**Hand-over after the visit to the panel builder**

They build control cabinets and want a socket for the 14-blade miniature relay, for 35 mm rail, with screw terminals. Relays wear out. Their service people want to swap one without touching the wiring. Forecast: 200,000 a year.

**It must fit**
- Relay: flat blades 2.6 x 0.5 x 6.4 mm. Three rows of four at 4.4 mm, then a coil pair 13.2 mm apart. Rows are 4.1, 6.3 and 6.35 mm apart.
- Their protection module: two pins like the coil pair, 10.95 mm beyond it, with a 7.6 x 3 mm keyway between.
- Their hold-down clip: a 1.8 mm peg each side.
- TH35 rail, 1 mm thick. Some panels have no rail, but two M3 holes 23.4 mm apart across the socket.

**Targets**
- At most 30 mm wide, 95 mm long with everything drawn out, and 70 mm high.
- At most 90 g, for their shipping packs.
- 250 V; 6 A on all four poles, or 10 A on one. Terminals at most 45 K above ambient, which runs from -40 to +55 °C.
- 2,000 V for one minute between circuits and to the rail.
- Wires 0.5 to 2.5 mm², drivers set to 0.5 N m. Contact wires arrive at one end, coil wires at the other.
- No screw may drop out, and no wire may slip past its clamp unnoticed.
- Relay pushed in by hand with at most 100 N.
- Off the rail with a small screwdriver, at most 20 N.
- IP20. Plastic that holds live metal must be V0.

**Price**
Works cost of at most €1.90, assembled and tested.

**Maker**
An ordinary control-gear firm: toolroom, presses, turning, moulding in thermoplastics and thermosets, wire forming, welding, soldering and assembly lines. Subcontractors do die casting, sintering, fasteners, circuit boards, heat treatment and plating.

# The design

## What the numbers ask

Fourteen conductors must pass from clamps to blades in a body 30 mm wide. Three loads matter:

- **Tightening.** 0.5 N m on an M3 screw gives about 0.5 / (0.2 x 0.003) = 830 N. Plastic should not carry that.
- **Plugging in.** 100 N over 14 blades is about 7 N each, pushing the conductors toward the rail.
- **Heat.** 55 °C plus 45 K puts a terminal at 100 °C, so the body needs a heat-resistant V0 plastic.

## Twelve wires at one end

A clamp for 2.5 mm² with an M3 screw comes out 4.8 mm wide. With an insulating wall, the pitch is 6.35 mm.

| Layout | Size | Verdict |
|---|---|---|
| Two tiers of six | 30 / 6 = 5.0 mm pitch, 0.2 mm left for a wall | too wide |
| Four tiers of three | 4 x 18.5 + 5.5 = 79.5 mm high | too high |
| Three tiers of four | 27 mm wide, 3 x 18.5 + 5.5 = 61 mm high | chosen |

Each tier is set back 8.4 mm. Steps of 14 mm would give more room for fingers, but the length would grow from 85.1 to 96.3 mm, over the limit. The two coil clamps sit at the other end, level with the relay's seat.

## Getting the circuits past each other

Side by side in one layer, 12 strips share about 24.6 mm, or 2.05 mm each. With 1.5 mm between them, 0.55 mm of metal is left. A circuit board would still need every clamp and blade contact soldered to it, one more part and step against the cost aim.

So the strips lie in three layers. The blade row next to the tiers feeds the tallest tier, the second row the middle one and the third the outer one, and nothing crosses. A moulded spacer with a 1.2 mm plate parts each two layers.

A strip is 2.8 x 0.8 mm, or 2.24 mm²: 4.5 A/mm² at 10 A. The longest is about 60 mm, so 6.2e-8 x 0.06 / 2.24e-6 = 1.7 milliohms in brass. Phosphor bronze throughout would allow one-piece contacts, but it conducts about half as well and costs more. The cost aim therefore puts bronze only in the small leaves that must spring.

## A clamp that needs no plastic

| Clamp | Weakness or merit |
|---|---|
| Screw straight on the wire | thread in the 0.8 mm strip has 1.6 turns; the tip cuts strands |
| Folded steel cage that climbs the screw | 3.2 turns in two flaps; the force closes through screw, cage, wire and strip |

I take the cage. The screw turns on the strip's tongue without travelling, and the cage climbs 3.8 mm and squeezes the wire on two pips. An apron on the cage shuts the window behind it, so a wire cannot pass underneath unnoticed.

The screw's 4.7 mm flange lies under a closed 4.1 mm rim in the housing, so it cannot drop out. Backed off too far, the screw should leave the cage's thread just before its flange reaches the rim, and turn free. Less than 0.1 mm is left there, which tolerances can use up, so the screw's plain point must be made longer and then tested.

One shape of cage and one of screw serve all 14 terminals. That helps the cost.

## Gripping the blade

The blade slides between the strip's last leg and a 0.4 mm bronze leaf. The free gap is 0.15 mm, so a 0.5 mm blade moves the leaf 0.35 mm. As a 7 mm cantilever it presses with 3 x 110,000 x 0.0149 x 0.35 / 7³ = 5 N. The weld lap and strip give a little, so I count on about 4 N.

Sliding friction is then 14 x 2 x 0.3 x 4 = 34 N. Spreading the jaws adds to that at entry. Pads on the spacers and cover carry the push to the rail floor, so the snaps do not.

## Holding the rail

Two fixed hooks take one flange and a sliding latch the other.

| Latch | Verdict |
|---|---|
| Slider with a steel spring | one more part to buy and fit, against the cost aim |
| Acetal slider with its spring moulded on | chosen |

The spring is a zigzag of three leaves, 0.9 x 3.4 mm. One leaf gives 12 x 2,800 x 0.207 / 9.9³ = 7.2 N/mm, and three in series 2.4 N/mm. It is deflected 0.8 mm on a 35 mm rail (about 2 N) and 2.45 mm at full stroke (about 6 N).

The nose lies 1.25 mm behind the flange. A 30° wedge in its slot takes up the play.

## Keeping 250 V apart

I aim at 4 mm of creepage inside the socket. Fins stand between the poles in the strip room, the spacers' forked ribs straddle them, and crests between the outer clamps enter grooves in the cover. Live strips stay 57.5 - 50.7 = 6.8 mm from the rail.

## Pieces and processes

| Piece | Count | Material | Process | What it asks of the shape |
|---|---|---|---|---|
| Housing | 1 | PA6-GF30 V0 | injection moulding | pockets open to the rail side, 0.5° draft, side slides |
| Cover | 1 | PA6-GF30 V0 | injection moulding | windows under the hooks, cored blocks |
| Spacers | 2 | PA6-GF30 V0 | injection moulding | tapered legs, ribs instead of lumps |
| Latch | 1 | acetal | injection moulding | flat, spring relaxed in the mould |
| Strips | 14 | brass C260, tinned | stamping | one thickness |
| Leaves | 12 + 4 | phosphor bronze, tinned | stamping | open shape, flat weld lap |
| Cages | 14 | steel DC01, case hardened, zinc plated | stamping | reliefs beside the apron, folded shut |
| Screws | 14 | steel 23MnB4, class 8.8, zinc plated | cold heading, thread rolling | radius under the head |

Four leaves have their own shape because the lowest strips offer a flat run for the weld, not an upright leg. At 200,000 sockets a year there are 2.8 million cages of one shape, which pays for a progressive die. The strips come in 14 shapes, 200,000 of each, so their dies must be costed. Deck and strip room are cored out to hold the mass.

Bought to drawing: the screws. Relay, module and clip are the customer's.

## Building it from the rail side

1. Lay the housing rail side up.
2. Weld leaves to strips, then tin them. Add cage and screw to each.
3. Drop in the tallest tier's four units, then the short spacer.
4. Drop in the middle tier's four, then the long spacer.
5. Drop in the outer four and the two coil units.
6. Slide the latch into the cover until its peg catches.
7. Press the cover in until six barbs click. Two housing stops now trap the latch.
8. Test continuity and insulation, open the clamps, pack.

## Check against the brief

| Target | Verdict |
|---|---|
| 30 x 95 x 70 mm | met: 27 x 85.1 x 61, latch drawn out |
| 90 g | met: 75 g, calculated |
| Relay, module, clip, rail, M3 holes | met: slots 2.9 x 1 for the blades, module slots 10.95 beyond the coil's, keyway 7.6 x 3, pegs 1.8, rail recess 35.4, panel slots 3.4 wide and 23.4 apart |
| 45 K rise, -40 to +55 °C | to be tested; four poles at 6 A lose about 4 x 36 x 0.0053 = 0.8 W, with 3.3 milliohms in each pole's two strips and 2 milliohms assumed for its joints; one pole at 10 A loses 100 x 0.0053 = 0.53 W, the harder case for its terminals |
| 2,000 V | to be tested |
| 0.5 to 2.5 mm² | met: the cage opens 3.2 x 3.8 mm, against 1.8 mm for solid 2.5 mm², and closes onto the pips |
| 0.5 N m | not shown; the cage's floor is the hardest worked place, at about 830 x 3.2 / 8 / (3.7 x 0.8² / 6) = 840 MPa, three times the yield of plain DC01. The case depth must be worked out or the floor thickened, then tested |
| Wires at opposite ends | met: 12 contact clamps at one end, 2 coil clamps at the other |
| Captive screws, no missed wire | wire: met by the apron, which reaches 3.8 mm, as far as the cage climbs; screws: the rim holds them, but their plain point must be made longer and their run-out from the cage then tested |
| Relay in at 100 N | to be tested; 34 N sliding |
| Off the rail at 20 N | to be tested; 6 N from the spring, plus friction |
| IP20 | met: screw heads lie 2.9 mm down wells of 4.9 mm, and the wire channels are 4.3 mm wide, against a test finger of 12 mm |
| V0 round live metal | met; the acetal latch is not V0 and holds none |
| €1.90 | not costed; served by the common cage and screw, brass strips and one-piece latch |

**Weak spots still open**
- The spring's loops reach an estimated 50 MPa and 1.8 % strain at full stroke. They may take a slight set, and creep will ease the 2 N on the rail. The grip left at 55 °C must be worked out, and the leaves changed if it is too little.
- Creepage between poles is only about 4 mm by estimate. At the deck, the relay's own pitch leaves 1.8 mm between blades. That rules out 400 V between poles; whether it suits 250 V hangs on the plastic's tracking index, the pollution degree and the overvoltage category, all to be settled before release.
- With the clamp wide open the screw holds only part of the cage's thread. On any rated wire it fills both flaps.

design.py (build123d, millimetres) builds the pieces and their assembly, and ends with product, the parts list, where each made piece names the folder of its shop programs. Its other words: bodies: what moves as one, the first standing still; joins: how the copies of a body hold; joints: a tree, each at 0 in the pose drawn; flexible: thin and springy; stops: copies that meet at the end of a range; couples: gears, screws, belts and cables; order: each copy with the way it comes from, and how far; show: about six seconds of the product at work; stands: false if it is held, hung or bolted down; mounted: what a wall, door or bench holds; bends: pressed aside as the other moves; yearly: how many are made in a year; spec: the ratings, loads, sizes and flows of such a product; tools: tool points with their payload.

FILE: design.py
"""Socket for a 14-blade relay on a 35 mm top-hat rail: rail face up, contact tiers toward -y."""
from math import copysign, cos, radians, sin, tan

from build123d import *


WIDTH, LENGTH, HEIGHT = 27, 79, 61
SIDE, END = WIDTH / 2, LENGTH / 2
WALL, PLAY, GAP, EDGE_R = 1.2, 0.1, 0.15, 0.25  # inside corners of the mouldings are drawn sharp
DRAFT = 0.5  # on the deep moulded faces, except those that the housing's slides form
SLOPE = tan(radians(DRAFT))
SIDES = (-1, 1)
COLUMNS = (-1.5, -0.5, 0.5, 1.5)

# Tiers: y of the end face, z of the screw face, and the way in which the wire enters
PITCH, SETBACK, RISE = 6.35, 8.4, 18.5
PARTITIONS = (-PITCH, 0, PITCH)
DECK_Z = 32
TIERS = {"NC": (-END + 2 * SETBACK, 0, 1), "NO": (-END + SETBACK, RISE, 1),
         "Common": (-END, 2 * RISE, 1), "Coil": (END, DECK_Z, -1)}
TERMINALS = [(tier, c) for tier in TIERS for c in COLUMNS if tier != "Coil" or abs(c) > 1]

# One terminal, measured from its tier's end face and screw face
CHANNEL_W, CHANNEL_DEPTH, SILL = 4.3, 2.1, 12.9
SIDE_HOLE_D, SIDE_HOLE_IN, SIDE_HOLE_UP, HOLE_DEPTH = 1.4, 1.4, 2.6, 0.9
AXIS_IN, WELL_D = 5.5, 4.9  # the well takes a size 1 driver of 4.5
RIM_D, RIM_LAND = 4.1, 0.5  # closed rim over the flange of the screw's head
POCKET, POCKET_UP = 4.85, 2.35  # guides the cage and the screw's head
SHAFT_W, SHAFT_FROM, SHAFT_TO = 3.6, 1.8, 9.2  # for the strip and the cage's apron

# Relay deck, for the 14-blade miniature relay: blades 2.6 x 0.5 x 6.4
BLADE_T, BLADE_PITCH, FIRST_ROW = 0.5, 4.4, -5.7
ROWS = {tier: FIRST_ROW + d for tier, d in zip(TIERS, (0, 4.1, 10.4, 16.75))}
MODULE_Y, MODULE_KEY = 22, (7.6, 3)  # bay for a protection module
BLADES = [(c * BLADE_PITCH, ROWS[tier]) for tier, c in TERMINALS]
MODULE_PINS = [(x, MODULE_Y) for x, _ in BLADES[-2:]]
SLOT, SLOT_LEAD, CELL = (2.9, 1), 0.3, 3.15
FLOOR_Z, ROOM_END = 43.8, 30.2  # room for the strips
CORING_X, CORING_Z, CELL_WALL = 8.4, 40.5, 1

# Barriers between the poles, for 4 mm of creepage at 250 V
FIN_W = PITCH - POCKET - 2 * (FLOOR_Z - RISE - POCKET_UP) * SLOPE  # the middle tier's partitions run on as fins
FIN_FROM, FIN_TO, FIN_TOP = -14.3, ROWS["Common"] + 2.2, 52.4
PARTITION_TO, STUB_L, STUB_TOP, CREST_H = -20.2, 1, 40.8, 1.6
FORK_W, FORK_L, FORK_LAP = 3.3, 2.2, 1  # ends of the spacers' ribs, which straddle the fins
SEAT_Z = 3 * RISE
INNER = 1.5 * PITCH + POCKET / 2 + (HEIGHT - POCKET_UP) * SLOPE

# Outside of the housing
TOWER_BACK, STEP_Z, COIL_STEP_Z, FRONT_WALL = -12.3, 34.6, 39.5, 1
DECK_SIDE, NOTCH_FROM, NOTCH_TO, NOTCH_Z = 11, -11.1, 16.5, 39
LIP_W, LIP_H = 1.2, 0.4
PEG_Y, PEG_Z, PEG_D, PEG_L = 10.3, 33.8, 1.8, 2.3
DECK_HOLES, DECK_HOLE_D = [(7.9, 34), (7.9, 37)], 1.2
BOSS_X, BOSS_Y, BOSS_D = 11.7, 1, 5.4
BOLT_D, BOLT_HEAD_D, BOLT_SEAT_Z = 3.4, 5.8, 42  # for M3 panel screws
SNAPS, SNAP_W, SNAP_H = [(-30.5, 59.1), (-9.8, 55.7), (31, 59.1)], 4, 2.4
RAMP_LAND, RAMP_ANGLE = 0.3, 55

# DIN foot, for the TH35 rail of IEC 60715
RAIL_Z, RAIL_FROM, RAIL_SEAT, RAIL_SLOT = 57.5, -11.6, 35.4, 1.15
RECESS_TO = RAIL_FROM + RAIL_SEAT
HOOK_X, HOOK_W, HOOK_REACH, HOOK_FLARE, TIP_H = 5.5, 5, 2.2, 0.25, 0.5  # fixed hooks

# Cover
COVER_SIDE, COVER_FRONT = INNER - GAP, FRONT_WALL + GAP - END
BELLY_Z, BARB, BARB_W, BARB_H = 53.8, 0.55, 3.2, 1.25
TRAY_W, TRAY_FROM, TRAY_TO, TRAY_RIB, TRAY_STEP, TRAY_R = 22, -36.9, -13.4, 2.5, 0.7, 0.7
TRAY_FLOOR, GROOVE_W = 57.8, CELL_WALL + 2 * GAP
APRON_POCKET, HOOD_TO = (3.4, 1.6), -34.8  # the trays are shallow over the outer cages' aprons
PAN_FROM, PAN_TO, PAN_RIB, PAD, PAD_Y, BEVEL = -8, 20.2, 1.6, 5.3, 7.2, 0.6
SIDE_TRAY_X, SIDE_TRAY_W, SIDE_TRAY_FROM, SIDE_TRAY_STEP, SIDE_TRAY_TO = 10.45, 2.1, 25.4, 34, 37.4

# Latch
LATCH_W, WING_W, WING_TOP, LATCH_Z = 14, 16.8, 59, RAIL_Z + PLAY
LATCH_TRAVEL, NOSE_REACH, NOSE_H, WEDGE_L, WEDGE_ANGLE = 2.1, 1.5, 0.4, 0.5, 30
NOSE_Y = RECESS_TO - LATCH_TRAVEL  # a rail of 35 x 1 lies 1.25 under the nose and holds it 0.45 off its stop
SHOULDER_Y, TAB_FROM, TAB_TO, TAB_W, TAB_ROOT_W, CORNER = 37, 41.4, 43.5, 7, 10.6, 1
PRY_Y, PRY_W, PRY_R = 39.8, 1, 2.2
FRAME_W, FRAME_FROM, FRAME_TO = 12, 25, 38.3
LEAF, LEAF_ROOT, LEAF_SLANT, BLEND_R = 0.9, 1.5, 8, 0.4
SPRING_Y, LOOP_X, LOOP_R, LOOP_SWELL = 30.9, 3.4, 1.55, 0.2
HUB_D, BEAD_D, BEAD_X = 2.2, 1.5, 2  # pads for the ejector pins
BAR_W, BAR_TO, BAR_TOP = 1.5, SPRING_Y + 4 * LOOP_R + LEAF / 2, 60.7
ANCHOR_D, ANCHOR_H, PRELOAD = 1.4, 0.9, 0.35  # peg under the spring's bar, and how far the cover holds it forward
ANCHOR_X = -0.4  # the edge on which the peg rocks lies on the centre line
STOP_Y, STOP_W, LUG_L = 38.2, 3, 3  # stops and lugs that end the stroke

# Conductor strips; the last leg of each is the fixed jaw for its blade
STRIP_T, STRIP_W, STRIP_R, TONGUE_IN, TONGUE_LEAD = 0.8, 2.8, 0.7, 2.6, 0.25
GRIP_D, GRIP_Y, GRIP_H = 1, (-1.6, 0.7), 0.2
RISER_IN, DROP = 8.65, (BLADE_T + STRIP_T) / 2
RUN_END = DROP + STRIP_T / 2 + STRIP_R
TOE_Z, TOE, TOE_FLARE = 34.8, 1.4, 15  # lead-in for the blade
JOG_ANGLE = 45  # at which a strip moves from terminal pitch to blade pitch
JOG_Y = {tier: -12.35 if way > 0 else 28.2 for tier, (_, _, way) in TIERS.items()}
RUN_Z = {"NC": 39.6, "NO": FLOOR_Z + WALL, "Common": 2 * RISE + SILL, "Coil": 2 * RISE + SILL}
POST, PAD_BEHIND, PAD_BEFORE = (1.5, WALL), 4.4, 2.9  # pads on a strip, from its screw and from its blade
LEG, LEG_SHIFT, COIL_POST_X = (4, 1.5), 0.4, 9.6  # stops of the open cages

# Contact springs, cages and screws
JAW_T, JAW_R, JAW_LEAN, JAW_FLARE, JAW_LIP = 0.4, 0.8, 9, 25, 1.6
JAW_KNEE, JAW_BACK, JAW_TOP, LAP = 3.05, 8, 12.3, 2.6  # heights from the deck, and the flat lap for the weld
JAW_GAP = 0.15  # free; a blade springs the jaw open to 0.5 with about 4 N
CAGE, CAGE_T, CAGE_R, CAGE_INSIDE, CAGE_TRAVEL = 4.8, 0.8, 0.4, 5, 3.8
LOCK_W, LOCK_PLAY, FLAP_DIP = 2.7, 0.05, 9  # tab of the inner flap; the outer flap dips to lie on the inner
LOCK_WINDOW = (LOCK_W + 2 * PLAY, CAGE_T + 2 * PLAY)
APRON_Y, APRON_W, APRON_ROOT = -2.5, 3, -1.3  # wire guard, from the screw's axis
THREAD, LEAD, SCREW_L, HEAD_D, HEAD_H, HEAD_R = 3, 0.5, 7.6, 4.7, 2.4, 0.2  # M3
CROWN_D, CROWN_H = 3.9, 0.9  # passes the rim, so that the screw backs out of a cage that is on its stop
POINT_D, POINT_L = 2.3, 1.1  # plain point, on which it then turns free in the cage
THREAD_TO = SCREW_L - POINT_L + (THREAD - POINT_D) / 2
CROSS_L, CROSS_W, CROSS_DEPTH, SLIT_DEPTH = 3, 0.8, 1.5, 0.8  # for a size 1 cross driver or a 3.5 x 0.6 blade
CROSS_CONE = [(0, 2), (0.65, 1.7), (1.05, 0)]  # radius and depth of the seat for the driver's point
HEAD_SEAT = SILL - SCREW_L


def above(z):
    return Plane.XY.offset(z)


def below(z):
    """Sketch plane that extrudes toward -z and keeps y."""
    return Plane((0, 0, z), x_dir=(-1, 0, 0), z_dir=(0, 0, -1))


def drafted(plan, height):
    """Prisms of a plan, which narrow as they rise."""
    prisms = [extrude(face, height, mode=Mode.PRIVATE) for face in plan.sketch.faces()]
    return Part([prism.solid().draft(prism.faces().filter_by(Axis.Z, reverse=True), Plane.XY, DRAFT) for prism in prisms])


def sunk(plan, top, bottom):
    """The same, narrowing from z = top down to z = bottom."""
    return below(top) * drafted(plan, top - bottom)


def spans(width, y0, y1, xs=(0,), r=0, mode=Mode.ADD):
    """Rectangles from y0 to y1 in the open sketch, one at each x."""
    with Locations([(x, (y0 + y1) / 2) for x in xs]):
        if r:
            RectangleRounded(width, abs(y1 - y0), r, mode=mode)
        else:
            Rectangle(width, abs(y1 - y0), mode=mode)


def pair(x):
    return -x, x


def room_width(z):
    """Between the housing's side walls."""
    return 2 * (INNER - (HEIGHT - z) * SLOPE)


def screw_axis(tier, column):
    """Where a terminal's screw axis meets the screw face."""
    end, top, way = TIERS[tier]
    return Vector(column * PITCH, end + way * AXIS_IN, top)


def terminal_place(tier, column):
    """A terminal's own frame: on its screw's axis, with the wire entering along +y."""
    return Location(screw_axis(tier, column), (0, 0, 90 - 90 * TIERS[tier][2]))


def screw_faces(depth=0):
    return [Plane(screw_axis(*terminal)).offset(depth) for terminal in TERMINALS]


def lane(tier, column, width, y0, y1):
    """Plan of a strip, groove or rib that moves from terminal pitch to blade pitch."""
    x0, x1, y, way = column * PITCH, column * BLADE_PITCH, JOG_Y[tier], TIERS[tier][2]
    run, mitre = way * abs(x0 - x1) / tan(radians(JOG_ANGLE)), way * copysign(tan(radians(JOG_ANGLE) / 2), column)
    right, left = ([(x0 + d, y0), (x0 + d, y + d * mitre), (x1 + d, y + run + d * mitre), (x1 + d, y1)]
                   for d in (way * width / 2, -way * width / 2))
    return right + left[::-1]


def fins(gap=0, mode=Mode.ADD):
    """In the open sketch, the housing's fins between the four poles; the spacers pass between their two lengths."""
    spans(FIN_W + 2 * gap, -ROOM_END - GAP, PARTITION_TO + gap, PARTITIONS, mode=mode)
    spans(FIN_W + 2 * gap, FIN_FROM - gap, FIN_TO, mode=mode)
    for column in SIDES:
        Polygon(lane("NC", column, FIN_W + 2 * gap, FIN_FROM - gap, FIN_TO), align=None, mode=mode)


def folded(plane, path, thickness, radius, width):
    """Sheet bent along a path, which is its middle line."""
    with BuildPart() as sheet:
        with BuildSketch(plane):
            with BuildLine():
                FilletPolyline(path, radius=radius + thickness / 2)
            trace(line_width=thickness)
        extrude(amount=width / 2, both=True)
    return sheet.part


def terminal_room(height, back):
    """Pocket down which screw and cage are loaded, and the narrower shaft that crosses it."""
    sill = SILL - 2 * PLAY
    with BuildPart() as room:
        with BuildSketch(mode=Mode.PRIVATE) as plan:
            size = POCKET + 2 * (height - POCKET_UP) * SLOPE
            Rectangle(size, size)
        add(sunk(plan, height, POCKET_UP))
        with BuildSketch(mode=Mode.PRIVATE) as plan:
            lean = (height - sill) * SLOPE
            spans(SHAFT_W + 2 * lean, SHAFT_FROM - lean - AXIS_IN, back + lean - AXIS_IN)
        add(sunk(plan, height, sill))
    return room.part


def housing_inside():
    """All that is hollowed out of the housing from the rail face."""
    with BuildPart() as inside:
        # seat of the cover, rail recess and room for the strips
        with BuildSketch(mode=Mode.PRIVATE) as plan:
            spans(2 * INNER, FRONT_WALL - END, END + WALL)
        add(sunk(plan, HEIGHT, SEAT_Z))
        with BuildSketch(mode=Mode.PRIVATE) as plan:
            spans(2 * INNER, -ROOM_END, ROOM_END)
        add(sunk(plan, HEIGHT, FLOOR_Z))
        with BuildSketch(Plane.YZ):
            lean = (HEIGHT - RAIL_Z) * SLOPE
            Polygon((RAIL_FROM, RAIL_Z), (RECESS_TO, RAIL_Z), (RECESS_TO + lean, HEIGHT),
                    (RAIL_FROM - lean, HEIGHT), align=None)
        extrude(amount=SIDE, both=True)
        # the two U-shaped bosses stay standing
        with BuildSketch(above(FLOOR_Z)):
            with Locations([(s * (BOSS_X + BOSS_D / 2), BOSS_Y) for s in SIDES]):
                SlotCenterToCenter(BOSS_D, BOSS_D + 2 * (HEIGHT - FLOOR_Z) * SLOPE)
        extrude(amount=HEIGHT - FLOOR_Z, taper=DRAFT, mode=Mode.SUBTRACT)
        # so does the wall that backs the latch's track, with the two stops that end its stroke
        with BuildSketch(above(SEAT_Z)):
            spans(WING_W, STOP_Y, END - PLAY)
        extrude(amount=RAIL_Z - WALL - GAP - SEAT_Z, mode=Mode.SUBTRACT)
        with BuildSketch(above(SEAT_Z)):
            spans(STOP_W, STOP_Y, END - PLAY, pair((WING_W - STOP_W) / 2))
        extrude(amount=RAIL_Z - PLAY - SEAT_Z, mode=Mode.SUBTRACT)
        # so do the fins between the poles, and crests between the outer cages that enter the cover
        with BuildSketch(mode=Mode.PRIVATE) as plan:
            fins()
        add(above(FLOOR_Z) * drafted(plan, FIN_TOP - FLOOR_Z), mode=Mode.SUBTRACT)
        with BuildSketch(above(SEAT_Z)):
            spans(CELL_WALL, -END, -ROOM_END, PARTITIONS)
        extrude(amount=CREST_H, mode=Mode.SUBTRACT)
        # lead-ins for the cover's barbs
        for y, z in SNAPS:
            rim = HEIGHT if z > RAIL_Z else RAIL_Z
            with BuildSketch(Plane.XZ.offset(-y)):
                with Locations((0, rim - WALL / 2)):
                    Trapezoid(WIDTH - 2 * RAMP_LAND, WALL, RAMP_ANGLE, rotation=180)
            extrude(amount=BARB_W / 2 + PLAY, both=True)
        # terminals
        for tier, column in TERMINALS:
            mouth = FLOOR_Z if tier in ("NC", "NO") else SEAT_Z
            with Locations(terminal_place(tier, column)):
                add(terminal_room(mouth - TIERS[tier][1], SHAFT_TO if tier == "NC" else SHAFT_TO + WALL))
        # the tallest tier's partitions end where draft has thinned them to 0.9; a stub goes on between the strips
        y, half = screw_axis("NC", 0).Y, POCKET / 2 + (FLOOR_Z - POCKET_UP) * SLOPE
        for stub, top in ((STUB_L, DECK_Z + WALL), (0, STUB_TOP)):
            with BuildSketch(mode=Mode.PRIVATE) as plan:
                spans(3 * PITCH, y - half, y + half - stub)
            add(sunk(plan, FLOOR_Z, top))
        # coring between the coil terminals
        for back, bottom in ((END - CHANNEL_DEPTH, DECK_Z), (END - 3 * PLAY, COIL_STEP_Z)):
            with BuildSketch(mode=Mode.PRIVATE) as plan:
                spans(2 * PITCH - WALL, ROOM_END + WALL, back - WALL)
            add(sunk(plan, SEAT_Z, bottom + WALL))
        # contact cells and coring of the deck
        with BuildSketch(mode=Mode.PRIVATE) as plan:
            edge = CELL / 2 + CELL_WALL
            spans(2 * (DECK_SIDE - WALL), ROWS["Coil"] + edge, MODULE_Y)
            spans(2 * INNER - WALL / 2, NOTCH_TO + WALL, ROOM_END - 2 * GAP)
            spans(3 * BLADE_PITCH + 2 * edge, MODULE_Y - edge, MODULE_Y + edge, mode=Mode.SUBTRACT)
            spans(CELL_WALL, MODULE_Y, ROOM_END, mode=Mode.SUBTRACT)
            spans(3 * BLADE_PITCH - 2 * edge, ROWS["Common"] + edge, ROWS["Coil"] + edge)
            spans(CELL, TOWER_BACK, FIRST_ROW - edge, pair(BLADE_PITCH / 2) + pair(CORING_X))
            spans(CELL, ROWS["Coil"], MODULE_Y, [x for x, _ in MODULE_PINS])
            with Locations(BLADES + MODULE_PINS):
                Rectangle(CELL, CELL)
        add(sunk(plan, FLOOR_Z, DECK_Z + WALL))
        # coring along the side walls
        with BuildSketch(mode=Mode.PRIVATE) as plan:
            spans(2 * INNER - WALL / 2, TOWER_BACK, MODULE_Y)
            spans(3 * BLADE_PITCH + 2 * edge, TOWER_BACK, MODULE_Y, mode=Mode.SUBTRACT)
            with Locations((0, BOSS_Y)):
                Rectangle(WIDTH, BOLT_HEAD_D + 2 * WALL, mode=Mode.SUBTRACT)
        add(sunk(plan, FLOOR_Z, CORING_Z))
        # grooves for the first layer of strips and the laps of their contacts
        with BuildSketch(mode=Mode.PRIVATE) as plan:
            for column in COLUMNS:
                Polygon(lane("NC", column, CELL, TIERS["NC"][0] + RISER_IN, FIRST_ROW), align=None)
        add(sunk(plan, FLOOR_Z, RUN_Z["NC"] - GAP))
    return inside.part


def housing_side():
    """All that is sunk into the housing's +x side."""
    with BuildPart() as side:
        # notch beside the deck
        with BuildSketch(Plane.YZ.offset(DECK_SIDE)):
            Polygon((TOWER_BACK, DECK_Z), (NOTCH_TO, DECK_Z), (NOTCH_TO, NOTCH_Z), (NOTCH_FROM, NOTCH_Z),
                    (NOTCH_FROM, STEP_Z), (TOWER_BACK, STEP_Z), align=None)
        extrude(amount=SIDE - DECK_SIDE)
        # slot and head room for a panel screw
        for d, top in ((BOLT_D, HEIGHT), (BOLT_HEAD_D, BOLT_SEAT_Z)):
            with BuildSketch(above(DECK_Z)):
                with Locations((BOSS_X, BOSS_Y)):
                    Circle(d / 2)
                    Rectangle(SIDE - BOSS_X, d, align=(Align.MIN, Align.CENTER))
            extrude(amount=top - DECK_Z)
        # snap windows; their sills rise inward at 45 degrees, which lengthens the way from the outer cages
        for y, top in SNAPS:
            with BuildSketch(Plane.XZ.offset(-y)):
                Polygon((SIDE, top - SNAP_H), (SIDE, top), (SIDE - WALL, top), (SIDE - WALL, top - SNAP_H + WALL), align=None)
            extrude(amount=SNAP_W / 2, both=True)
        # blind holes at the tiers' corners and in the deck's side
        with BuildSketch(Plane.YZ.offset(SIDE)):
            for end, top, way in TIERS.values():
                with Locations((end + way * SIDE_HOLE_IN, (top if way > 0 else COIL_STEP_Z) + SIDE_HOLE_UP)):
                    Circle(SIDE_HOLE_D / 2)
        with BuildSketch(Plane.YZ.offset(DECK_SIDE)):
            with Locations(DECK_HOLES):
                Circle(DECK_HOLE_D / 2)
        extrude(amount=-HOLE_DEPTH)
    return side.part


def make_housing():
    with BuildPart() as housing:
        # stepped body
        with BuildSketch(Plane.YZ):
            outline, z = [], HEIGHT
            for tier in ("Common", "NO", "NC"):
                end, top, _ = TIERS[tier]
                outline += [(end, z), (end + (z - top) * SLOPE, top)]
                z = top
            back = END - CHANNEL_DEPTH
            Polygon(*outline, (TOWER_BACK - DECK_Z * SLOPE, 0), (TOWER_BACK, DECK_Z), (back, DECK_Z),
                    (back + (COIL_STEP_Z - DECK_Z) * SLOPE, COIL_STEP_Z),
                    (END - (HEIGHT - COIL_STEP_Z) * SLOPE, COIL_STEP_Z), (END, HEIGHT), align=None)
        extrude(amount=SIDE, both=True)
        # wire channels; each opens into its terminal's shaft as a window
        for tier, (end, top, _) in TIERS.items():
            with BuildSketch(above(top)):
                spans(CHANNEL_W, end - CHANNEL_DEPTH, end + CHANNEL_DEPTH, [c * PITCH for t, c in TERMINALS if t == tier])
            extrude(amount=RISE, taper=DRAFT, mode=Mode.SUBTRACT)
        upright = housing.edges().filter_by(lambda e: abs(e.tangent_at().Z) > 0.9)
        fillet([e for e in upright if any(abs(e.center().Y - end) < EDGE_R for end, _, _ in TIERS.values())], EDGE_R)
        add(housing_inside(), mode=Mode.SUBTRACT)
        side = housing_side()
        add([side, side.mirror(Plane.YZ)], mode=Mode.SUBTRACT)
        # lips beside the module bay
        with BuildSketch(Plane.XZ.offset(-back)):
            Polygon((SIDE, DECK_Z), (SIDE - LIP_W, DECK_Z), (SIDE - LIP_W + LIP_H, DECK_Z - LIP_H), (SIDE, DECK_Z - LIP_H),
                    align=None)
            mirror(about=Plane.YZ)
        extrude(amount=back - NOTCH_TO)
        # drop-shaped pegs for a hold-down clip
        for s in SIDES:
            with BuildSketch(Plane.YZ.offset(s * DECK_SIDE)):
                with Locations((PEG_Y, PEG_Z)):
                    Circle(PEG_D / 2)
                    Rectangle(PEG_D / 2, PEG_D / 2, rotation=45, align=Align.MIN)
            extrude(amount=s * PEG_L)
        # chamfered blade slots and the module's keyway
        with BuildSketch(above(DECK_Z)):
            with Locations(BLADES + MODULE_PINS):
                Rectangle(*SLOT)
        extrude(amount=WALL, mode=Mode.SUBTRACT)
        with BuildSketch(above(DECK_Z)):
            with Locations(BLADES + MODULE_PINS):
                Rectangle(SLOT[0] + 2 * SLOT_LEAD, SLOT[1] + 2 * SLOT_LEAD)
        extrude(amount=2 * SLOT_LEAD, taper=45, mode=Mode.SUBTRACT)
        with BuildSketch(above(DECK_Z)):
            with Locations((0, MODULE_Y)):
                Rectangle(*MODULE_KEY)
        extrude(amount=FLOOR_Z - DECK_Z - WALL, taper=DRAFT, mode=Mode.SUBTRACT)
        # screw wells, which narrow to the rims that keep the screws in
        funnel = (WELL_D - RIM_D) / 2
        with BuildSketch(*screw_faces()):
            Circle(WELL_D / 2)
        extrude(amount=POCKET_UP - RIM_LAND - funnel, mode=Mode.SUBTRACT)
        with Locations(*screw_faces(POCKET_UP - RIM_LAND - funnel / 2)):
            Cone(WELL_D / 2, RIM_D / 2, funnel, mode=Mode.SUBTRACT)
        with BuildSketch(*screw_faces()):
            Circle(RIM_D / 2)
        extrude(amount=POCKET_UP, mode=Mode.SUBTRACT)
    return housing.part


def posts(places, size, root, tip):
    """Drafted posts that reach down from z = root to z = tip."""
    with BuildPart() as part:
        with BuildSketch(mode=Mode.PRIVATE) as plan:
            with Locations(places):
                Rectangle(*size)
        add(sunk(plan, root, tip))
    return part.part


def cover_windows():
    """Openings under the rail hooks, grooves for the latch's wings, and pockets for the outer cages' aprons."""
    with BuildPart() as windows:
        with BuildSketch(above(BELLY_Z)):
            spans(HOOK_W + 4 * PLAY, RAIL_FROM - PLAY, RAIL_FROM + HOOK_REACH + 2 * PLAY, pair(HOOK_X))
        extrude(amount=RAIL_Z + RAIL_SLOT + HOOK_FLARE - BELLY_Z, taper=DRAFT)
        with BuildSketch(above(SEAT_Z)):
            spans((WING_W - LATCH_W) / 2 + 3 * PLAY, RECESS_TO - PLAY, END + PLAY, pair((WING_W + LATCH_W) / 4))
        extrude(amount=WING_TOP + GAP - SEAT_Z, taper=DRAFT)
        with BuildSketch(above(SEAT_Z)):
            with Locations([(c * PITCH, AXIS_IN + APRON_Y - END) for c in COLUMNS]):
                Rectangle(*APRON_POCKET)
        extrude(amount=CAGE_TRAVEL + GAP, taper=DRAFT)
    return windows.part


def make_cover():
    with BuildPart() as cover:
        # two blocks and the rail floor between them
        with BuildSketch(above(SEAT_Z)):
            spans(2 * COVER_SIDE, COVER_FRONT, END)
        extrude(amount=HEIGHT - SEAT_Z, taper=DRAFT)
        with BuildSketch(below(SEAT_Z)):
            spans(2 * COVER_SIDE, TRAY_TO, MODULE_Y + WALL)
            with Locations((0, screw_axis("NC", 0).Y)):
                Rectangle(2 * COVER_SIDE, WALL)  # rib that backs the spacers
        extrude(amount=SEAT_Z - BELLY_Z)
        with BuildSketch(Plane.YZ):
            lean = (HEIGHT - RAIL_Z) * SLOPE
            Polygon((RAIL_FROM, RAIL_Z), (RECESS_TO, RAIL_Z), (RECESS_TO + lean, HEIGHT - BEVEL),
                    (RECESS_TO + BEVEL, HEIGHT), (RAIL_FROM - lean, HEIGHT), align=None)
        extrude(amount=SIDE, both=True, mode=Mode.SUBTRACT)
        # four long pockets at the contact end, and one each side of the latch
        with BuildSketch(below(HEIGHT)) as trays:
            spans(TRAY_W, TRAY_FROM, TRAY_TO, r=TRAY_R)
            spans(SIDE_TRAY_W, SIDE_TRAY_FROM, SIDE_TRAY_TO, pair(SIDE_TRAY_X), r=TRAY_R)
        extrude(amount=TRAY_STEP, mode=Mode.SUBTRACT)
        with BuildSketch(mode=Mode.PRIVATE) as plan:
            add(trays.sketch_local)
            spans(TRAY_RIB, TRAY_FROM, TRAY_TO, PARTITIONS, mode=Mode.SUBTRACT)
            spans(WIDTH, HOOD_TO, SIDE_TRAY_STEP, mode=Mode.INTERSECT)
        add(sunk(plan, HEIGHT - TRAY_STEP, TRAY_FLOOR), mode=Mode.SUBTRACT)
        # grooves for the housing's crests
        with BuildSketch(above(SEAT_Z)):
            spans(GROOVE_W, -END, 2 * GAP - ROOM_END, PARTITIONS)
        extrude(amount=CREST_H + GAP, mode=Mode.SUBTRACT)
        # pockets in the rail floor, and room for the housing's bosses
        bosses = [(s * (BOSS_X + BOSS_D / 2), BOSS_Y) for s in SIDES]
        with BuildSketch(below(RAIL_Z)):
            spans(TRAY_W, PAN_FROM, PAN_TO)
            spans(PAN_RIB, PAN_FROM, PAN_TO, mode=Mode.SUBTRACT)
            spans(PAD, PAD_Y - PAD / 2, PAD_Y + PAD / 2, mode=Mode.SUBTRACT)
            with Locations(bosses):
                SlotCenterToCenter(BOSS_D, BOSS_D + 2 * WALL, mode=Mode.SUBTRACT)
        extrude(amount=RAIL_Z - BELLY_Z - WALL, mode=Mode.SUBTRACT)
        with BuildSketch(above(BELLY_Z)):
            with Locations(bosses):
                SlotCenterToCenter(BOSS_D, BOSS_D + 4 * PLAY)
        extrude(amount=HEIGHT - BELLY_Z, taper=DRAFT, mode=Mode.SUBTRACT)
        # track of the latch
        with BuildSketch(mode=Mode.PRIVATE) as plan:
            spans(LATCH_W + 3 * PLAY, PAN_TO, END)
            spans(WING_W + 4 * PLAY, SHOULDER_Y - lean, END + WALL)
        add(sunk(plan, HEIGHT, RAIL_Z), mode=Mode.SUBTRACT)
        add(cover_windows(), mode=Mode.SUBTRACT)
        # a slot in its floor catches the peg of the latch's spring
        with BuildSketch(above(BELLY_Z)):
            spans(WING_W, RECESS_TO, END)
            spans(PAD - 2 * WALL, PAD_Y - PAD / 2 + WALL, PAD_Y + PAD / 2 - WALL)
        extrude(amount=RAIL_Z - WALL - BELLY_Z, mode=Mode.SUBTRACT)
        with BuildSketch(below(RAIL_Z)):
            catch = BAR_TO - (BAR_W - ANCHOR_D) / 2 - PRELOAD
            spans(ANCHOR_D + 6 * PLAY, catch - ANCHOR_D - 4 * PLAY, catch, [ANCHOR_X])
            spans(STOP_W + 2 * GAP, STOP_Y - 2 * PLAY, END, pair((WING_W - STOP_W) / 2 - PLAY))
        extrude(amount=WALL, mode=Mode.SUBTRACT)
        # fixed rail hooks
        for x in pair(HOOK_X):
            with BuildSketch(Plane.YZ.offset(x)):
                root, tip, z = RAIL_FROM - 2 * PLAY, RAIL_FROM + HOOK_REACH, RAIL_Z + RAIL_SLOT
                Polygon((root, z), (RAIL_FROM, z), (tip, z + HOOK_FLARE), (tip, z + HOOK_FLARE + 2 * TIP_H),
                        (root, HEIGHT - 2 * PLAY), align=None)
            extrude(amount=HOOK_W / 2, both=True)
        # six barbs
        for y, top in SNAPS:
            with BuildSketch(Plane.XZ.offset(-y)):
                x, foot = COVER_SIDE, SEAT_Z if top > RAIL_Z else BELLY_Z
                Polygon((x - BARB, foot), (x, foot), (x + PLAY, top - BARB_H), (x + BARB, top - TIP_H),
                        (x + BARB, top - GAP), (x - BARB, top - GAP), align=None)
                mirror(about=Plane.YZ)
            extrude(amount=BARB_W / 2, both=True)
        # pads on the top layer of strips, wire stops, and stops for the coil cages
        tip = RUN_Z["Common"] + STRIP_T + GAP
        pads = [(x, y - PAD_BEFORE) for x, y in BLADES if y < ROWS["Coil"]] + [(x, y + WALL / 2) for x, y in MODULE_PINS]
        add(posts(pads, POST, BELLY_Z, tip))
        pads = [(c * PITCH, screw_axis("NO", c).Y) for c in COLUMNS] + [(x, ROOM_END - WALL) for x in pair(COIL_POST_X)]
        add(posts(pads, POST, SEAT_Z, tip))
        stop_y = AXIS_IN - END + (CAGE + WALL) / 2 + 2 * GAP
        add(posts([(c * PITCH, stop_y) for c in COLUMNS], (SHAFT_W - 4 * GAP, WALL), SEAT_Z, tip))
        add(posts([(x, END - AXIS_IN) for x in pair(COIL_POST_X)], (LEG[1], STRIP_W), SEAT_Z, DECK_Z + RISE))
        add(posts([(x, y + DROP) for x, y in BLADES[-2:]], (STRIP_W, LEG[1]), BELLY_Z, DECK_Z + JAW_TOP + GAP))
    return cover.part


def spacer(under, over, start, rib_top):
    """Plate that holds down the strips of one tier and carries those of the next."""
    base = RUN_Z[over] - WALL
    width = room_width(base) - 2 * GAP
    with BuildPart() as plate:
        # the plate ends in four fingers each way, between the housing's fins
        with BuildSketch(above(base)):
            spans(width, start, ROWS[over] - RUN_END)
            spans(BOSS_D + WALL, BOSS_Y - (BOSS_D + WALL) / 2, END, pair(BOSS_X), mode=Mode.SUBTRACT)
            fins(GAP, Mode.SUBTRACT)
        extrude(amount=WALL)
        # ribs beside the strips, with forked ends
        with BuildSketch(mode=Mode.PRIVATE) as plan:
            front, rear = PARTITION_TO - FORK_LAP, FIN_FROM + FORK_LAP
            spans(WALL, front, rear, PARTITIONS)
            spans(FORK_W, front, front + FORK_L, PARTITIONS)
            spans(FORK_W, rear - FORK_L, rear, PARTITIONS)
            spans(CELL_WALL, front, rear, pair((width - CELL_WALL) / 2))
            fins(GAP, Mode.SUBTRACT)
        add(above(base + WALL) * drafted(plan, rib_top - base - WALL))
        # cross-shaped legs that stop the cages, and pads on the strips
        axis, strip = screw_axis(under, 0), RUN_Z[under] + STRIP_T + PLAY
        for arm in (LEG, LEG[::-1]):
            add(posts([(c * PITCH, axis.Y + LEG_SHIFT) for c in COLUMNS], arm, base, axis.Z + RISE))
        add(posts([(c * PITCH, axis.Y + PAD_BEHIND) for c in COLUMNS], POST, base, strip))
        pads = [(x, y - PAD_BEFORE) for x, y in BLADES if y <= ROWS[under]]
        add(posts(pads, POST, base, strip + JAW_T if under == "NC" else strip))
    return plate.part


def make_short_spacer():
    return spacer("NC", "NO", PARTITION_TO - FORK_LAP, RUN_Z["Common"] - WALL)


def make_long_spacer():
    return spacer("NO", "Common", 3 * GAP - ROOM_END, BELLY_Z - GAP)


def latch_spring():
    """Plan of the zigzag: three leaves in series, from the frame's front corner to a free bar."""
    rows, ends = [SPRING_Y + 2 * n * LOOP_R for n in range(3)], []
    with BuildSketch() as plan:
        # the loops swell outward, where they are bent most
        for x in (LOOP_X + LOOP_SWELL, LOOP_X):
            with BuildLine():
                end = (0, rows[2])
                for side, y, turn in ((1, rows[2], -180), (-1, rows[1], 180), (1, rows[0], LEAF_SLANT - 180)):
                    leaf = Line(end, (side * x, y))
                    loop = JernArc(leaf @ 1, leaf % 1, LOOP_R, turn)
                    end = loop @ 1
            trace(line_width=LEAF)
            ends.append(end)
        # the slanted leaf widens toward its root; the crotch beside it is open and round
        along = loop % 1
        root, across = end + along * (LOOP_X + FRAME_W / 2 + LEAF), along.cross(Vector(0, 0, 1)) / 2
        Polygon(end + across * LEAF, root + across * LEAF_ROOT, root - across * LEAF_ROOT, ends[0] - across * LEAF,
                ends[0] - along * PLAY, align=None)
        with Locations((BEAD_X, BAR_TO)):
            Rectangle(BEAD_X + FRAME_W / 2 - LEAF / 2 - PLAY, BAR_W, align=Align.MAX)
        with Locations((0, SPRING_Y)):
            Circle(HUB_D / 2)
        with Locations((-BEAD_X, rows[1]), end + along * (end.X - BEAD_X)):
            Circle(BEAD_D / 2)
        spans(LEAF / 2, FRAME_FROM, SPRING_Y, [-FRAME_W / 2 - LEAF / 4])
        fillet(plan.vertices().filter_by(lambda v: abs(v.X + FRAME_W / 2) < 0.01 and abs(v.Y - root.Y) < LEAF), BLEND_R)
    return plan.sketch


def make_latch():
    with BuildPart() as latch:
        # frame with shoulders and tab
        with BuildSketch(mode=Mode.PRIVATE) as plan:
            edge = [(LATCH_W / 2, NOSE_Y), (LATCH_W / 2, SHOULDER_Y), (WING_W / 2, SHOULDER_Y),
                    (WING_W / 2, TAB_FROM - CORNER), (WING_W / 2 - CORNER, TAB_FROM),
                    (TAB_ROOT_W / 2, TAB_FROM), (TAB_W / 2, TAB_TO)]
            Polygon(edge + [(-x, y) for x, y in reversed(edge)], align=None)
        add(above(LATCH_Z) * drafted(plan, HEIGHT - LATCH_Z))
        with BuildSketch(above(LATCH_Z)):
            spans(WING_W, RECESS_TO, SHOULDER_Y + PLAY)
        extrude(amount=WING_TOP - LATCH_Z)
        # ramp of the nose, and the slot whose wedge presses the rail's lip on the floor
        with BuildSketch(Plane.YZ):
            heel, z = NOSE_Y + NOSE_REACH, RAIL_Z + RAIL_SLOT
            Polygon((NOSE_Y, z + NOSE_H), (RECESS_TO, HEIGHT), (NOSE_Y, HEIGHT), align=None)
            Polygon((NOSE_Y, RAIL_Z), (heel, RAIL_Z), (heel, z - WEDGE_L * tan(radians(WEDGE_ANGLE))),
                    (heel - WEDGE_L, z), (NOSE_Y, z), align=None)
        extrude(amount=SIDE, both=True, mode=Mode.SUBTRACT)
        # window for the spring, and the screwdriver slot
        with BuildSketch(mode=Mode.PRIVATE) as plan:
            spans(FRAME_W, FRAME_FROM, FRAME_TO)
        add(sunk(plan, HEIGHT, LATCH_Z), mode=Mode.SUBTRACT)
        with BuildSketch(mode=Mode.PRIVATE) as plan:
            with Locations((0, PRY_Y + PRY_W / 2)):
                Circle(PRY_R)
            spans(TAB_W, PRY_Y - PRY_R, PRY_Y + PRY_W / 2, mode=Mode.SUBTRACT)
        add(sunk(plan, HEIGHT, LATCH_Z), mode=Mode.SUBTRACT)
        with BuildSketch(mode=Mode.PRIVATE) as plan:
            spans(TAB_W, PRY_Y, PRY_Y + PRY_W)
        add(sunk(plan, HEIGHT, LATCH_Z), mode=Mode.SUBTRACT)
        # zigzag spring, drawn relaxed; its bar lies a step lower
        extrude(above(LATCH_Z) * latch_spring(), amount=HEIGHT - LATCH_Z, dir=(0, 0, 1))
        with BuildSketch(above(BAR_TOP)):
            with Locations((BEAD_X, BAR_TO + PLAY)):
                Rectangle(BEAD_X + FRAME_W / 2 - 2 * PLAY, BAR_W + 2 * PLAY, align=Align.MAX)
        extrude(amount=HEIGHT - BAR_TOP, mode=Mode.SUBTRACT)
        # six-sided, ramped peg on which the bar rocks in the cover, and stop lugs under the wings
        with BuildSketch(below(LATCH_Z)):
            with Locations((ANCHOR_X, BAR_TO - BAR_W / 2)):
                RegularPolygon(ANCHOR_D / 2, 6, major_radius=False)
        extrude(amount=ANCHOR_H + PLAY)
        with BuildSketch(Plane.YZ):
            tip = RAIL_Z - ANCHOR_H
            Polygon((BAR_TO - BAR_W, LATCH_Z - PLAY), (BAR_TO - BAR_W, tip), (BAR_TO - TIP_H, tip), align=None)
        extrude(amount=ANCHOR_D, both=True, mode=Mode.SUBTRACT)
        with BuildSketch(below(LATCH_Z)):
            spans(WALL, STOP_Y - LATCH_TRAVEL - LUG_L, STOP_Y - LATCH_TRAVEL, pair((WING_W - WALL) / 2))
        extrude(amount=LATCH_Z - SEAT_Z - 3 * PLAY)
    return latch.part


def strip_path(tier):
    """Middle line (y, z) of a strip, from the tip of its tongue to the end of its fixed jaw."""
    end, top, way = TIERS[tier]
    tongue, run, low = (z + STRIP_T / 2 for z in (top + SILL, RUN_Z[tier], DECK_Z + WALL + PLAY))
    riser, jaw = end + way * RISER_IN, ROWS[tier] - way * DROP
    path = [(end + way * TONGUE_IN, tongue)]
    if run != tongue:  # the riser is the wire's stop
        path += [(riser, tongue), (riser, run)]
    if tier == "Coil":  # a trough, with one side for the module's pin and one for the relay's blade
        return path + [(MODULE_Y - DROP, run), (MODULE_Y - DROP, low), (jaw, low), (jaw, DECK_Z + JAW_TOP)]
    flare = radians(TOE_FLARE)
    return path + [(jaw, run), (jaw, TOE_Z), (jaw - TOE * sin(flare), TOE_Z - TOE * cos(flare))]


def make_strip(tier, column):
    path, way = strip_path(tier), TIERS[tier][2]
    with BuildPart() as strip:
        add(folded(Plane.YZ, path, STRIP_T, STRIP_R, WIDTH))
        with BuildSketch():
            Polygon(lane(tier, column, STRIP_W, path[0][0], ROWS[tier]), align=None)
        extrude(amount=HEIGHT, mode=Mode.INTERSECT)
        # the tongue's tip is coined to lead the wire in
        chamfer(strip.edges().group_by(Axis((0, 0, 0), (0, way, 0)))[0].sort_by(Axis.Z)[-1], TONGUE_LEAD)
        # two sharp pips pressed up from the tongue bite the wire
        for z, mode in ((SILL + STRIP_T, Mode.ADD), (SILL, Mode.SUBTRACT)):
            with BuildSketch(Plane(terminal_place(tier, column)).offset(z)):
                with Locations([(0, y) for y in GRIP_Y]):
                    Circle(GRIP_D / 2)
            extrude(amount=GRIP_H, mode=mode)
    return strip.part


def jaw_path(top):
    """Middle line (y, z) of a sprung jaw about its blade's slot: it leans toward the strip and flares at its tip."""
    lean, flare = radians(JAW_LEAN), radians(JAW_FLARE)
    rounding = (JAW_R + JAW_T / 2) * (cos((flare - lean) / 2) / cos((flare + lean) / 2) - 1)
    y = JAW_GAP + (JAW_T - BLADE_T) / 2 - rounding
    return [(y + (top - JAW_KNEE) * tan(lean), top), (y, JAW_KNEE), (y + JAW_LIP * sin(flare), JAW_KNEE - JAW_LIP * cos(flare))]


def contact_path():
    y = (JAW_T - BLADE_T) / 2
    return [(y, JAW_TOP), (y, JAW_TOP - LAP - JAW_T), *jaw_path(JAW_BACK)]


def nc_contact_path():
    z = RUN_Z["NC"] + STRIP_T + JAW_T / 2 - DECK_Z
    return [(-RUN_END - LAP, z), *jaw_path(z)]


def make_contact():
    """Leaf that presses a blade on the strip; its flat lap is spot welded to the strip's upright leg."""
    return folded(Plane.YZ, contact_path(), JAW_T, JAW_R, STRIP_W)


def make_nc_contact():
    """The leaf for the lowest layer, whose lap is spot welded on top of the strip's run."""
    return folded(Plane.YZ, nc_contact_path(), JAW_T, JAW_R, STRIP_W)


def cage_path():
    """Middle line (x, z): inner flap without its tab, wall, floor, wall, outer flap. The floor's outside is at z = 0."""
    x, floor, dip = (CAGE - CAGE_T) / 2, -CAGE_T / 2, radians(FLAP_DIP)
    inner, end = floor - CAGE_INSIDE - CAGE_T, PLAY - CAGE / 2
    outer = inner - CAGE_T / 2 - LOCK_PLAY - (CAGE_R + CAGE_T / 2) * tan(radians(90 + FLAP_DIP) / 2)
    return [(x - CAGE_T / 2 - LOCK_PLAY, inner), (-x, inner), (-x, floor), (x, floor), (x, outer),
            (end, outer + (x - end) * tan(dip))]


def apron_edge():
    """Edge (x, z) of the apron: a neck as wide as the floor's flat, shoulders, and a tapered tip."""
    neck = CAGE / 2 - CAGE_T - CAGE_R
    return [(neck, CAGE_T), (APRON_W / 2, CAGE_T + CAGE_R), (APRON_W / 2, CAGE_TRAVEL - CAGE_R), (neck, CAGE_TRAVEL)]


def make_cage():
    path, edge = cage_path(), apron_edge()
    (shoulder, inner), bend = path[0], CAGE_T + CAGE_R
    with BuildPart() as apron:
        add(folded(Plane.YZ, [(0, -CAGE_T / 2), (APRON_Y, -CAGE_T / 2), (APRON_Y, CAGE_TRAVEL)], CAGE_T, CAGE_R, CAGE))
        with BuildSketch(Plane.XZ):
            edge = [(edge[0][0], -bend), *edge]
            Polygon(edge + [(-x, z) for x, z in reversed(edge)], align=None)
        extrude(amount=CAGE, mode=Mode.INTERSECT)
    with BuildPart() as cage:
        add(folded(Plane.XZ, path, CAGE_T, CAGE_R, CAGE))
        # the apron, bent from the floor between two reliefs, shuts the window behind the rising cage
        with BuildSketch(above(-bend)):
            spans(CAGE, -CAGE / 2, APRON_ROOT)
        extrude(amount=bend, mode=Mode.SUBTRACT)
        add(apron.part)
        # the inner flap's tab passes through a window in the far wall and locks the cage shut
        with BuildSketch(Plane.YZ.offset(shoulder)):
            with Locations((0, inner - CAGE_T / 2 - LOCK_PLAY)):
                Rectangle(*LOCK_WINDOW, align=(Align.CENTER, Align.MIN))
        extrude(amount=bend, mode=Mode.SUBTRACT)
        with BuildSketch(Plane.YZ.offset(shoulder)):
            with Locations((0, inner)):
                Rectangle(LOCK_W, CAGE_T)
        extrude(amount=CAGE / 2 - shoulder)
        # M3 through both flaps, closed all round in each
        with BuildSketch(below(CAGE_T / 2 - CAGE_INSIDE)):
            Circle(THREAD / 2)
        extrude(amount=CAGE, mode=Mode.SUBTRACT)
    return cage.part


def make_screw():
    with BuildPart() as screw:
        with BuildSketch(Plane.XZ) as section:
            Polygon(*[(r, depth - HEAD_H) for r, depth in CROSS_CONE], (CROWN_D / 2, -HEAD_H),
                    (CROWN_D / 2, CROWN_H - HEAD_H), (HEAD_D / 2, CROWN_H - HEAD_H), (HEAD_D / 2, 0), (THREAD / 2, 0),
                    (THREAD / 2, SCREW_L - POINT_L), (POINT_D / 2, THREAD_TO), (POINT_D / 2, SCREW_L), (0, SCREW_L), align=None)
            corners = section.vertices().filter_by(lambda v: v.X >= THREAD / 2 and v.Y <= 0)
            fillet(corners.sort_by_distance((CROWN_D / 2, CROWN_H - HEAD_H))[1:], HEAD_R)
        revolve(axis=Axis.Z)
        # wings of a Z1 recess round the conical seat; their outer ends stand upright
        with BuildSketch(above(-HEAD_H)):
            Rectangle(CROSS_L, CROSS_W)
            Rectangle(CROSS_W, CROSS_L)
        extrude(amount=CROSS_DEPTH, mode=Mode.SUBTRACT)
        # slot for a flat blade
        with BuildSketch(above(-HEAD_H)):
            Rectangle(2 * HEAD_D, CROSS_W)
        extrude(amount=SLIT_DEPTH, mode=Mode.SUBTRACT)
    return screw.part


if __name__ == "__main__":
    contact, nc_contact, cage, screw = make_contact(), make_nc_contact(), make_cage(), make_screw()
    axes = [terminal_place(*terminal) for terminal in TERMINALS]
    slots = [Location((x, y, DECK_Z), (0, 0, 180 if y == ROWS["Coil"] else 0)) for x, y in BLADES + MODULE_PINS]
    assembly = Compound(children=[
        Location() * make_housing(),  # Housing-1
        Location() * make_cover(),  # Cover-1
        Location() * make_latch(),  # Latch-1
        Location() * make_short_spacer(),  # Short spacer-1
        Location() * make_long_spacer(),  # Long spacer-1
        Location() * make_strip("NC", COLUMNS[0]),  # NC strip outer left-1
        Location() * make_strip("NC", COLUMNS[1]),  # NC strip inner left-1
        Location() * make_strip("NC", COLUMNS[2]),  # NC strip inner right-1
        Location() * make_strip("NC", COLUMNS[3]),  # NC strip outer right-1
        Location() * make_strip("NO", COLUMNS[0]),  # NO strip outer left-1
        Location() * make_strip("NO", COLUMNS[1]),  # NO strip inner left-1
        Location() * make_strip("NO", COLUMNS[2]),  # NO strip inner right-1
        Location() * make_strip("NO", COLUMNS[3]),  # NO strip outer right-1
        Location() * make_strip("Common", COLUMNS[0]),  # Common strip outer left-1
        Location() * make_strip("Common", COLUMNS[1]),  # Common strip inner left-1
        Location() * make_strip("Common", COLUMNS[2]),  # Common strip inner right-1
        Location() * make_strip("Common", COLUMNS[3]),  # Common strip outer right-1
        Location() * make_strip("Coil", COLUMNS[0]),  # Coil strip outer left-1
        Location() * make_strip("Coil", COLUMNS[3]),  # Coil strip outer right-1
        *[slot * nc_contact for slot in slots[:4]],  # NC contact
        *[slot * contact for slot in slots[4:]],  # Contact
        *[axis * Pos(Z=RISE) * cage for axis in axes],  # Cage
        *[axis * Pos(Z=HEAD_SEAT) * screw for axis in axes],  # Screw
    ])

PLACES = dict(zip(COLUMNS, ("outer left", "inner left", "inner right", "outer right")))
STRIPS = {n: f"{tier} strip {PLACES[c]}" for n, (tier, c) in enumerate(TERMINALS, 1)}
AXES = {n: screw_axis(*terminal) for n, terminal in enumerate(TERMINALS, 1)}
LEAVES = [f"NC contact-{n}" for n in range(1, 5)] + [f"Contact-{n}" for n in range(1, 13)]
CONTACTS = {n: LEAVES[n - 1::2] if n > 12 else [LEAVES[n - 1]] for n in STRIPS}
CAGE_STOPS = dict(zip(STRIPS, 4 * ["Short spacer-1"] + 4 * ["Long spacer-1"] + 6 * ["Cover-1"]))
TURNS = 360 * CAGE_TRAVEL / LEAD
BLACK = {"material": "PA6-GF30 V0", "finish": "black plastic"}


def drop_in(*names):
    return {"put": list(names), "from": [0, 0, 1], "travel": HEIGHT + 1}


def load_terminals(numbers):
    """Each strip gets its contacts, cage and screw; a layer of them drops into the housing, the screws' heads leading."""
    units = [{"group": f"terminal {n}", "steps": [
        {"put": [f"{STRIPS[n]}-1"]},
        {"put": CONTACTS[n], "from": [1, 0, 0], "travel": 10},
        {"put": [f"Cage-{n}"], "from": [0, 1 if n > 12 else -1, 0], "travel": 10},
        {"put": [f"Screw-{n}"], "from": [0, 0, -1], "travel": 10}]} for n in numbers]
    return [*units, drop_in(*[f"@terminal {n}" for n in numbers])]


product = {
    "name": "DIN rail 14-pin relay socket",
    "yearly": 200000,
    "pieces": {
        "Housing": {"folder": "housing", **BLACK},
        "Cover": {"folder": "cover", **BLACK},
        "Short spacer": {"folder": "short_spacer", **BLACK},
        "Long spacer": {"folder": "long_spacer", **BLACK},
        # Only the latch's zigzag spring flexes; its frame and nose are stiff
        "Latch": {"folder": "latch", "material": "acetal (POM)", "finish": "#b01c20 plastic", "flexible": True},
        **{name: {"folder": name.lower().replace(" ", "_"), "material": "brass C260", "finish": "tin"}
           for name in STRIPS.values()},
        "Contact": {"folder": "contact", "material": "phosphor bronze", "finish": "tin", "flexible": True},
        "NC contact": {"folder": "nc_contact", "material": "phosphor bronze", "finish": "tin", "flexible": True},
        "Cage": {"folder": "cage", "material": "steel DC01", "finish": "zinc steel", "threads": [
            {"male": False, "d": THREAD, "pitch": LEAD,
             "from": [0, 0, -CAGE_INSIDE - 3 * CAGE_T - CAGE_R], "to": [0, 0, -CAGE_INSIDE - CAGE_T]}]},
        "Screw": {"folder": "screw", "material": "bolt steel 23MnB4", "finish": "zinc steel", "threads": [
            {"male": True, "d": THREAD, "pitch": LEAD, "from": [0, 0, 2 * LEAD], "to": [0, 0, THREAD_TO]}]},
    },
    "bodies": {"frame": ["Housing-1"], "latch": ["Latch-1"],
               **{f"screw {n}": [f"Screw-{n}"] for n in STRIPS}, **{f"cage {n}": [f"Cage-{n}"] for n in STRIPS}},
    "joins": [
        ["Cover-1", "Housing-1", "snap"],
        ["Latch-1", "Cover-1", "snap"],  # only the spring's peg is fast; the frame slides in its grooves
        *[[leaf, f"{STRIPS[n]}-1", "weld"] for n in STRIPS for leaf in CONTACTS[n]],  # one spot in each lap
    ],
    "joints": [
        {"name": "latch", "type": "slide", "on": "frame", "moves": "latch", "at": [0, SPRING_Y, WING_TOP],
         "axis": [0, 1, 0], "range": [0, LATCH_TRAVEL]},
        # Each screw turns between the tongue under its tip and the rim over its flange.
        *[{"name": f"screw {n}", "type": "hinge", "on": "frame", "moves": f"screw {n}",
           "at": list(at + (0, 0, HEAD_SEAT - HEAD_H / 2)), "axis": [0, 0, 1], "range": [0, TURNS]} for n, at in AXES.items()],
        *[{"name": f"clamp {n}", "type": "slide", "on": "frame", "moves": f"cage {n}",
           "at": list(at + (0, 0, SILL)), "axis": [0, 0, -1], "range": [0, CAGE_TRAVEL]} for n, at in AXES.items()],
    ],
    "couples": [{"follows": f"clamp {n}", "drive": f"screw {n}", "ratio": LEAD / 360,
                 "between": [f"Cage-{n}", f"Screw-{n}"]} for n in STRIPS],
    "bends": [["Latch-1", "Cover-1"]],  # the cover holds the bar of the zigzag spring while the frame slides
    "stops": [
        {"joint": "latch", "at": 0, "between": ["Latch-1", "Cover-1"]},
        {"joint": "latch", "at": LATCH_TRAVEL, "between": ["Latch-1", "Housing-1"]},
        *[{"joint": f"clamp {n}", "at": 0, "between": [f"Cage-{n}", CAGE_STOPS[n]]} for n in STRIPS],
        *[{"joint": f"clamp {n}", "at": CAGE_TRAVEL, "between": [f"Cage-{n}", f"{STRIPS[n]}-1"]} for n in STRIPS],
    ],
    "order": [
        {"put": ["Housing-1"]},
        *load_terminals(range(1, 5)), drop_in("Short spacer-1"),
        *load_terminals(range(5, 9)), drop_in("Long spacer-1"),
        *load_terminals(range(9, 15)),
        {"group": "base", "steps": [{"put": ["Cover-1"]}, {"put": ["Latch-1"], "from": [0, 1, 0], "travel": 20}]},
        drop_in("@base"),
    ],
    "show": [
        {"move": {"latch": LATCH_TRAVEL}, "seconds": 1},
        {"move": {"latch": 0}, "seconds": 0.5},
        {"move": {f"screw {n}": TURNS for n in STRIPS}, "seconds": 2.5},
        {"move": {f"screw {n}": 0 for n in STRIPS}, "seconds": 2},
    ],
    "stands": False,
    "mounted": ["Cover-1"],  # the rail is held between the cover's hooks and the latch's nose
    "spec": {
        # 10 A on one pole, 6 A each on all four; the loss is that of four poles of 5.3 milliohms at 10 A (0.8 W at 6 A).
        "size": [WIDTH, END + TAB_TO, HEIGHT], "volts": 250, "amps": 10, "hz": 50, "ka": 1, "watts_lost": 2.1, "ip": 20,
        "grams": 75, "loads": [{"joint": "screw 1", "newton_metres": 0.5}],
        "mates": [["Cover-1", "DIN foot"],
                  ["Housing-1", "relay socket 14", [0, sum(y for _, y in BLADES) / len(BLADES), DECK_Z], [0, 0, -1]]],
        # With the latch drawn back, the socket tilts about its fixed hooks before it lifts off
        "swap": {"pull": [0, 0, -1], "grip": "Housing-1", "release": "latch", "live": False, "tools": True},
    },
}
